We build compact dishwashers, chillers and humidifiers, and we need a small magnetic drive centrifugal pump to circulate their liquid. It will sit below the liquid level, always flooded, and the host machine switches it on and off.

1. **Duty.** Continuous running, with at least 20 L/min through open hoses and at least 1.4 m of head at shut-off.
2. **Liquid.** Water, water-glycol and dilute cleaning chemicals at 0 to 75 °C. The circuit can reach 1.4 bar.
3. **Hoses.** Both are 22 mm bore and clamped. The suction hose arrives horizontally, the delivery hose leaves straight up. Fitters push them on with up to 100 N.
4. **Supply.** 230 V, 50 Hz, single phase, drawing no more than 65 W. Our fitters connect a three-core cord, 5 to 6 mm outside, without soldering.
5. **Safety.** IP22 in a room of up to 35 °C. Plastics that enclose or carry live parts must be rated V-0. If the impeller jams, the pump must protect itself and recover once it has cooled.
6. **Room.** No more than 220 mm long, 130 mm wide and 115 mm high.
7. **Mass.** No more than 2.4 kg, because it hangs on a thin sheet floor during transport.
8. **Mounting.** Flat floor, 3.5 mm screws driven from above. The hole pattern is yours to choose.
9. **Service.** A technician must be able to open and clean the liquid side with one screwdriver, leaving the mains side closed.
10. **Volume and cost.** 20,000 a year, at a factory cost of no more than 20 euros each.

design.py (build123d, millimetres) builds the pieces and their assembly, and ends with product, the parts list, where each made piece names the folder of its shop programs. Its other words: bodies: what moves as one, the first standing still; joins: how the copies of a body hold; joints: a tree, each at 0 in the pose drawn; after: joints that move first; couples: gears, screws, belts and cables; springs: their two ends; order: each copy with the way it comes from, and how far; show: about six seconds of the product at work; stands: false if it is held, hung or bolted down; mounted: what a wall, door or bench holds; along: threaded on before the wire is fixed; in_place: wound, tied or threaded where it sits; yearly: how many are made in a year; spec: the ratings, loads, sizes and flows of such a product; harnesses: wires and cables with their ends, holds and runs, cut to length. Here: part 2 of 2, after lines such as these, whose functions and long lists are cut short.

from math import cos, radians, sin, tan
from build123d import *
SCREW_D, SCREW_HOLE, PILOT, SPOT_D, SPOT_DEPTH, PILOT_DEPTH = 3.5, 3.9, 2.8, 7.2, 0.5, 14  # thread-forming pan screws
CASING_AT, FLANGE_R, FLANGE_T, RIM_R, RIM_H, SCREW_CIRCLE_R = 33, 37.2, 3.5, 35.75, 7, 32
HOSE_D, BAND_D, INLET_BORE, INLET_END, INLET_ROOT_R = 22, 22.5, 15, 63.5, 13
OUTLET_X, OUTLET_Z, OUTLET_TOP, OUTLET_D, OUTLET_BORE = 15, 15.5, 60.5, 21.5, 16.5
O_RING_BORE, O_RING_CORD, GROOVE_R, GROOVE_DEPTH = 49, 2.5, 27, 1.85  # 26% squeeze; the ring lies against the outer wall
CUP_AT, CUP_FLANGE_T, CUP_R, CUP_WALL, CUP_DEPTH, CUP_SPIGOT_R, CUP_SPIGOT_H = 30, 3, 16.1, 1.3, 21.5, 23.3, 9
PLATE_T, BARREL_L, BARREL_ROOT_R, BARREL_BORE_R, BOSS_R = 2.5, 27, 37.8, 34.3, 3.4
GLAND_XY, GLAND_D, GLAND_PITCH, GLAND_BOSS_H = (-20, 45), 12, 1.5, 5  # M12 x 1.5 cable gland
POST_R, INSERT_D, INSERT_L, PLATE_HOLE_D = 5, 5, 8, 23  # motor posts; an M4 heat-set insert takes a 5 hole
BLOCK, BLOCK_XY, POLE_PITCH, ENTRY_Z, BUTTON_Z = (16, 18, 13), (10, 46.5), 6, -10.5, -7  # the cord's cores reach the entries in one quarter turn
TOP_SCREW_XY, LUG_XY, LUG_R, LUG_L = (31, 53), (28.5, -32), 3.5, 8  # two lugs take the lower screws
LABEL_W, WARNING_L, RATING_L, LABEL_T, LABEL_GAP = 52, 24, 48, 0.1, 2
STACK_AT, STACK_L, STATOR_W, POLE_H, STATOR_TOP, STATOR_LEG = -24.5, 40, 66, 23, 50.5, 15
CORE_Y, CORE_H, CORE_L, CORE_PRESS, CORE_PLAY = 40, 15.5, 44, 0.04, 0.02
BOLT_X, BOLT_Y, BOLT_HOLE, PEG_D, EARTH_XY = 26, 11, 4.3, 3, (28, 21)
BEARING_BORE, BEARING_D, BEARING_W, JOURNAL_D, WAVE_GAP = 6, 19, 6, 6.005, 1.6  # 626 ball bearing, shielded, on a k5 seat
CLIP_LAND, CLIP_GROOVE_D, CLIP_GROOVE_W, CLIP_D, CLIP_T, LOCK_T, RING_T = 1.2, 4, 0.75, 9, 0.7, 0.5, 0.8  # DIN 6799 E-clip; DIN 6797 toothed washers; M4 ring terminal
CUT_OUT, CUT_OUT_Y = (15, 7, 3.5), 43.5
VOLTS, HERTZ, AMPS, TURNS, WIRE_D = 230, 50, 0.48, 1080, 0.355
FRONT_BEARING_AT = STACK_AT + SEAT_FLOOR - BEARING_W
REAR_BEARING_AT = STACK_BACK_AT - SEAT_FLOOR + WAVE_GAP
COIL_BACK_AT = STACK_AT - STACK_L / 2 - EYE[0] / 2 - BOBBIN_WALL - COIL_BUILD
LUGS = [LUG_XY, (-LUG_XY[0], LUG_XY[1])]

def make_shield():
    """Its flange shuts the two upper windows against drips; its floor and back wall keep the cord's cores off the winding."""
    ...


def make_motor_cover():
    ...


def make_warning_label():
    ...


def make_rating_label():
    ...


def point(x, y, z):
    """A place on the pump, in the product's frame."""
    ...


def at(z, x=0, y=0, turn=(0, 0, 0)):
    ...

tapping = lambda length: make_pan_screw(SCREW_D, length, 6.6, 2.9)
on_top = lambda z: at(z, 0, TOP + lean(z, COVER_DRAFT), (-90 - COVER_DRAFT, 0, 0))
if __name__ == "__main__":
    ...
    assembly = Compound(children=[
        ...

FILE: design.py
        at(0) * make_shield(),  # Shield-1
        at(0) * make_motor_cover(),  # Motor cover-1
        at(PLATE_T - SPOT_DEPTH, *TOP_SCREW_XY) * tapping(32),  # Top cover screw-1
        *[at(PLATE_T - SPOT_DEPTH, x, y) * tapping(9.5) for x, y in LUGS],  # Lug screw
        on_top(-LABEL_GAP - WARNING_L / 2) * make_warning_label(),  # Warning label-1
        on_top(-2 * LABEL_GAP - WARNING_L - RATING_L / 2) * make_rating_label(),  # Rating label-1
    ])


def made(name, material, finish, **more):
    return {name: {"folder": name.lower().replace(" ", "_"), "material": material, "finish": finish, **more}}


def copies(name, count):
    return [f"{name}-{k + 1}" for k in range(count)]


def put(*names, way, travel):
    return {"put": list(names), "from": way, "travel": travel}


def terminal(pole):
    return {"on": "Terminal block-1", "by": "spring", "at": point(BLOCK_XY[0] + BLOCK[0] / 2, BLOCK_XY[1] + pole * POLE_PITCH, ENTRY_Z), "out": RIGHT}


def on_cut_out(side):
    return {"on": "Thermal cut-out-1", "by": "lead", "at": point(side * CUT_OUT[0] / 2, CUT_OUT_Y, COIL_BACK_AT - CUT_OUT[2] / 2), "out": [side, 0, 0]}


def on_coil(side):
    return {"on": "Coil-1", "by": "solder", "at": point(side * 5, CORE_Y - 6, COIL_BACK_AT), "out": [side, 0.6, 0], "after": "Thermal cut-out-1"}


def lead(name, net, wire, after, start, length, end):
    return {"name": name, "after": after, "ends": {"a": start, "b": end}, "runs": [["a", length, "b"]], "wires": [[net, "a.1", "b.1", wire, AMPS]]}


FRONT, BACK, ABOVE, BELOW, RIGHT = [0, -1, 0], [0, 1, 0], [0, 0, 1], [0, 0, -1], [1, 0, 0]
SHEET, BEARING = "electrical steel M400-50A", "BEARING 626"  # the strip is sold varnished; no liquid reaches the motor

product = {
    "name": "Magnetic drive centrifugal pump",
    "yearly": 20000,
    "pieces": {
        **made("Casing", "PP-GF30", "#2e2e30 plastic"),
        **made("Rear cup", "PP-GF30", "#2e2e30 plastic"),
        **made("Spindle", "ceramic Al2O3", "white ceramic"),
        **made("Thrust washer", "ceramic Al2O3", "white ceramic"),
        **made("Impeller", "PP", "#d8d4c8 plastic"),
        **made("Impeller bush", "PPS-GF40", "#3c3c3c plastic"),
        **made("Driven magnet", "ceramic ferrite magnet", "dark grey ceramic"),
        **made("Drive magnet", "ceramic ferrite magnet", "dark grey ceramic"),
        **made("Magnet carrier", "aluminium A380", "aluminium"),
        **made("Bracket", "PA6-GF30 V0", "#141416 plastic", set=True, threads=[{"male": False, "d": GLAND_D, "pitch": GLAND_PITCH, "from": [*GLAND_XY, PLATE_T], "to": [*GLAND_XY, -GLAND_BOSS_H]}]),
        **made("Shield", "PA6-GF30 V0", "#141416 plastic"),
        **made("Motor cover", "PC V0", "#5c9fe0 plastic"),  # softens at 145 C, above the cut-out
        **made("Warning label", "PET", "white plastic"),
        **made("Rating label", "PET", "#c8c8c6 plastic"),
        **made("Stator core", SHEET, "steel"),
        **made("Coil core", SHEET, "steel"),
        **made("Shading ring", "copper", "copper", set=True),
        **made("Bobbin", "PA6-GF30 V0", "#e6e0cc plastic"),
        **made("Coil", "copper winding", "copper"),
        **made("Rotor core", SHEET, "steel"),
        **made("Rotor cage", "aluminium A380", "aluminium"),
        **made("Shaft", "steel C45", "blackened steel"),
        **made("Bearing bracket", "aluminium A380", "aluminium"),
        **made("Fan", "PA6", "#e6e0cc plastic"),
        "O-ring": {"bought": f"ORING {O_RING_BORE}x{O_RING_CORD}", "material": "rubber EPDM"},  # drawn round; it sits squeezed
        "Bearing inner ring": {"bought": BEARING},  # one greased, shielded unit with its outer ring
        "Bearing outer ring": {"bought": BEARING},
        "Wave washer": {"bought": "wave spring washer 14 x 18.6 for a 626 bearing, 3 free, 50 N at 1.6", "material": "spring steel", "finish": "blackened steel", "grams": 0.3},
        "Thermal cut-out": {"bought": "thermal cut-out 130 C 250 V 2.5 A, self-resetting, sleeved", "material": "PBT-GF30", "finish": "white plastic", "grams": 2},
        "Terminal block": {"bought": "push-in mains terminal block, 3-way, 250 V 6 A, front release", "material": "PA6 V0", "finish": "white plastic", "grams": 5},
        "Cable gland": {"bought": "GLAND M12", "finish": "black plastic"},
        "Insert": {"bought": f"INSERT M4x{INSERT_L}"},
        "Set screw": {"bought": "ISO4026 M4x5"},
        "Fan clip": {"bought": f"DIN6799 {CLIP_GROOVE_D}"},
        "Lock washer": {"bought": "toothed lock washer DIN 6797 A 4.3", "material": "spring steel", "finish": "zinc steel", "grams": 0.1},
        "Motor screw": {"bought": "ISO4762 M4x55"},
        "Tie nut": {"bought": "ISO4032 M4"},
        "Earth screw": {"bought": "ISO4762 M4x50", "finish": "zinc steel"},
        "Earth nut": {"bought": "ISO4032 M4"},
        "Casing screw": {"bought": "TAPPING 3.5x16", "material": "stainless steel 304", "finish": "stainless steel"},
        "Top cover screw": {"bought": "TAPPING 3.5x32", "material": "stainless steel 304", "finish": "stainless steel"},
        "Lug screw": {"bought": "TAPPING 3.5x9.5", "finish": "blackened steel"},
    },
    "bodies": {
        "frame": ["Bracket-1"],
        "rotor": ["Shaft-1", "Rotor core-1", "Rotor cage-1", *copies("Bearing inner ring", 2), "Fan-1", "Fan clip-1", "Magnet carrier-1", "Drive magnet-1", "Set screw-1"],
        "impeller": ["Impeller-1", "Impeller bush-1", "Driven magnet-1"],
    },
    "joins": [
        ["Impeller-1", "Impeller bush-1", "overmould"], ["Impeller-1", "Driven magnet-1", "overmould"],
        ["Rear cup-1", "Spindle-1", "overmould"],
        ["Drive magnet-1", "Magnet carrier-1", "glue"],
        ["Rotor cage-1", "Rotor core-1", "overmould"], ["Shaft-1", "Rotor core-1", "press"], ["Fan-1", "Shaft-1", "press"],
        *[[ring, "Shaft-1", "press"] for ring in copies("Bearing inner ring", 2)],
        ["Set screw-1", "Magnet carrier-1", "glue"],  # thread lock
        ["Bracket-1", "Terminal block-1", "stake"], ["Bracket-1", "Shield-1", "stake"], ["Coil core-1", "Stator core-1", "press"],
        ["Coil-1", "Bobbin-1", "glue"], ["Thermal cut-out-1", "Coil-1", "glue"],  # wound on, taped and varnished
        *[[ring, "Stator core-1", "stake"] for ring in copies("Shading ring", 2)],  # closed round the pole and fused end to end
        *[[insert, "Bracket-1", "press"] for insert in copies("Insert", 4)],  # knurled and set hot
        *[[label, "Motor cover-1", "glue"] for label in ("Warning label-1", "Rating label-1")],
    ],
    "joints": [
        {"name": "motor", "type": "hinge", "on": "frame", "moves": "rotor", "at": point(0, 0, FRONT_BEARING_AT), "axis": FRONT},
        {"name": "impeller", "type": "hinge", "on": "frame", "moves": "impeller", "at": point(0, 0, CUP_AT), "axis": FRONT},  # it also floats between its washers
    ],
    # No teeth and no contact: the rings pull each other round through the cup, and slip if overloaded
    "couples": [{"follows": "impeller", "drive": "motor", "ratio": 1, "between": ["Driven magnet-1", "Drive magnet-1"]}],
    # The wave washer is drawn as the room it fills; it presses on the rear bearing's outer ring, and on the rotor through the balls
    "springs": [{"copy": "Wave washer-1", "from": ["frame", point(0, 0, REAR_BEARING_AT - WAVE_GAP)], "to": ["rotor", point(0, 0, REAR_BEARING_AT)]}],
    "order": [
        {"put": ["Bracket-1"]},
        put(*copies("Insert", 4), way=BACK, travel=15),
        put("Cable gland-1", way=FRONT, travel=15),
        put("Terminal block-1", way=BACK, travel=15),
        put("Shield-1", way=BACK, travel=25),
        {"group": "rotor", "steps": [
            {"put": ["Rotor core-1"]},
            put("Rotor cage-1", way=FRONT, travel=60),  # cast in place
            put("Shaft-1", way=FRONT, travel=100),
            put("Bearing inner ring-1", "Bearing outer ring-1", way=FRONT, travel=30),
            put("Bearing inner ring-2", "Bearing outer ring-2", way=BACK, travel=30)]},
        {"group": "coil", "steps": [
            {"put": ["Bobbin-1"]},
            {"put": ["Coil-1"], "in_place": "wound"},
            put("Thermal cut-out-1", way=BACK, travel=10),
            put("Coil core-1", way=RIGHT, travel=45)]},
        {"group": "motor", "steps": [  # two tie screws make it a unit that is run and flash-tested aside
            {"put": ["Stator core-1"]},
            put(*copies("Shading ring", 2), way=FRONT, travel=60),
            put("@coil", way=FRONT, travel=60),
            put("Bearing bracket-1", way=FRONT, travel=15),
            put("@rotor", way=BACK, travel=90),
            put("Wave washer-1", way=BACK, travel=20),
            put("Bearing bracket-2", way=BACK, travel=35),
            put("Lock washer-5", "Lock washer-6", way=BACK, travel=30),
            put("Motor screw-5", "Motor screw-6", way=BACK, travel=60),
            put(*copies("Tie nut", 2), way=FRONT, travel=15),
            put("Lock washer-7", way=FRONT, travel=15),
            put("Earth screw-1", way=FRONT, travel=55),
            put("Lock washer-8", way=BACK, travel=15),
            put("Earth nut-1", way=BACK, travel=15)]},
        put("@motor", way=BACK, travel=40),
        put(*copies("Lock washer", 4), way=BACK, travel=30),
        put(*copies("Motor screw", 4), way=BACK, travel=60),
        put("Fan-1", way=BACK, travel=15),
        put("Fan clip-1", way=ABOVE, travel=10),
        {"group": "drive", "steps": [
            {"put": ["Magnet carrier-1"]},
            put("Drive magnet-1", way=FRONT, travel=25)]},
        put("@drive", way=FRONT, travel=45),
        put("Set screw-1", way=BELOW, travel=40),
        put("Motor cover-1", way=BACK, travel=105),
        put("Top cover screw-1", *copies("Lug screw", 2), way=FRONT, travel=40),
        {"group": "cup", "steps": [
            {"put": ["Spindle-1"]},
            put("Thrust washer-1", way=BACK, travel=15),
            put("Rear cup-1", way=BACK, travel=40)]},  # moulded in place
        put("@cup", way=FRONT, travel=30),
        {"group": "impeller", "steps": [
            {"put": ["Impeller bush-1"]},
            put("Driven magnet-1", way=BACK, travel=25),
            put("Impeller-1", way=FRONT, travel=50)]},  # moulded in place
        put("@impeller", way=FRONT, travel=55),
        put("Thrust washer-2", way=FRONT, travel=15),
        {"group": "head", "steps": [
            {"put": ["Casing-1"]},
            put("O-ring-1", way=BACK, travel=15)]},
        put("@head", way=FRONT, travel=40),
        put(*copies("Casing screw", 4), way=FRONT, travel=20),
        put("Warning label-1", "Rating label-1", way=ABOVE, travel=10),
    ],
    # The installer brings a cord through the gland to the other side of the terminal block; the host machine switches and fuses it.
    "harnesses": [  # the leads are soldered to the winding's tails, sleeved and taped down
        {"name": "Motor leads", "after": "Motor screw-1",
         "ends": {"live": terminal(1), "neutral": terminal(0), "cut-out": on_cut_out(1), "coil": on_coil(1)},
         "holds": {"tape": {"by": "tape", "on": "Stator core-1", "at": point(CORE_L / 2, STATOR_TOP + 1.5, STACK_AT - STACK_L / 2), "along": BACK}},  # glass-cloth tape
         "runs": [["live", 43, "tape"], ["neutral", 42, "tape"], ["tape", 50, point(CORE_L / 2, STATOR_TOP - 2, COIL_BACK_AT - 4), "cut-out"],
                  ["tape", 65, point(CORE_L / 2, CORE_Y + 3, COIL_BACK_AT - 6), "coil"]],
         "wires": [["L", "live.1", "cut-out.1", "0.5 mm2 PTFE brown", AMPS], ["N", "neutral.1", "coil.1", "0.5 mm2 PTFE blue", AMPS]]},
        lead("Cut-out link", "L1", "0.5 mm2 PTFE brown", "Thermal cut-out-1", on_cut_out(-1), 18, on_coil(-1)),
        lead("Earth lead", "PE", "0.75 mm2 PTFE green-yellow", "Motor screw-1", terminal(-1), 23,
             {"on": "Earth screw-1", "by": "ring M4", "at": point(*EARTH_XY, STACK_AT + LOCK_T), "out": ABOVE, "row": FRONT, "after": "Earth screw-1"}),
    ],
    "spec": {
        "volts": VOLTS, "watts": 55, "ip": 22, "grams": 2100, "size": [195.5, 115, 100.5],
        "mates": [["Casing-1", "hose 22"], ["Bracket-1", "M12x1.5"]],
        # It lifts 1.6 m at shut-off and passes 27 l/min; 1.4 bar is the system pressure that the wet end holds.
        "flows": [{"of": "water", "bar": 1.4, "in": point(0, 0, CASING_AT + INLET_END - 3), "out": point(OUTLET_X, OUTLET_TOP - 3, CASING_AT + OUTLET_Z), "bore": 12}],
        "work": [{"drive": "motor", "by": "motor", "out": "impeller", "travel": 360, "newtons": 40, "rated": 60}],  # N mm at full flow; the motor's, slowed to 2500 rpm
        "loads": [{"in": "Casing-1", "bar": 1.4}, {"joint": "motor", "newton_metres": 0.1},
                  {"on": "Casing-1", "newtons": 100, "way": BACK, "at": point(0, 0, CASING_AT + INLET_END)}],
    },
    "stands": False,
    "mounted": ["Bracket-1"],
    "show": [{"move": {"motor": 2160}, "seconds": 6, "steady": True}],
}
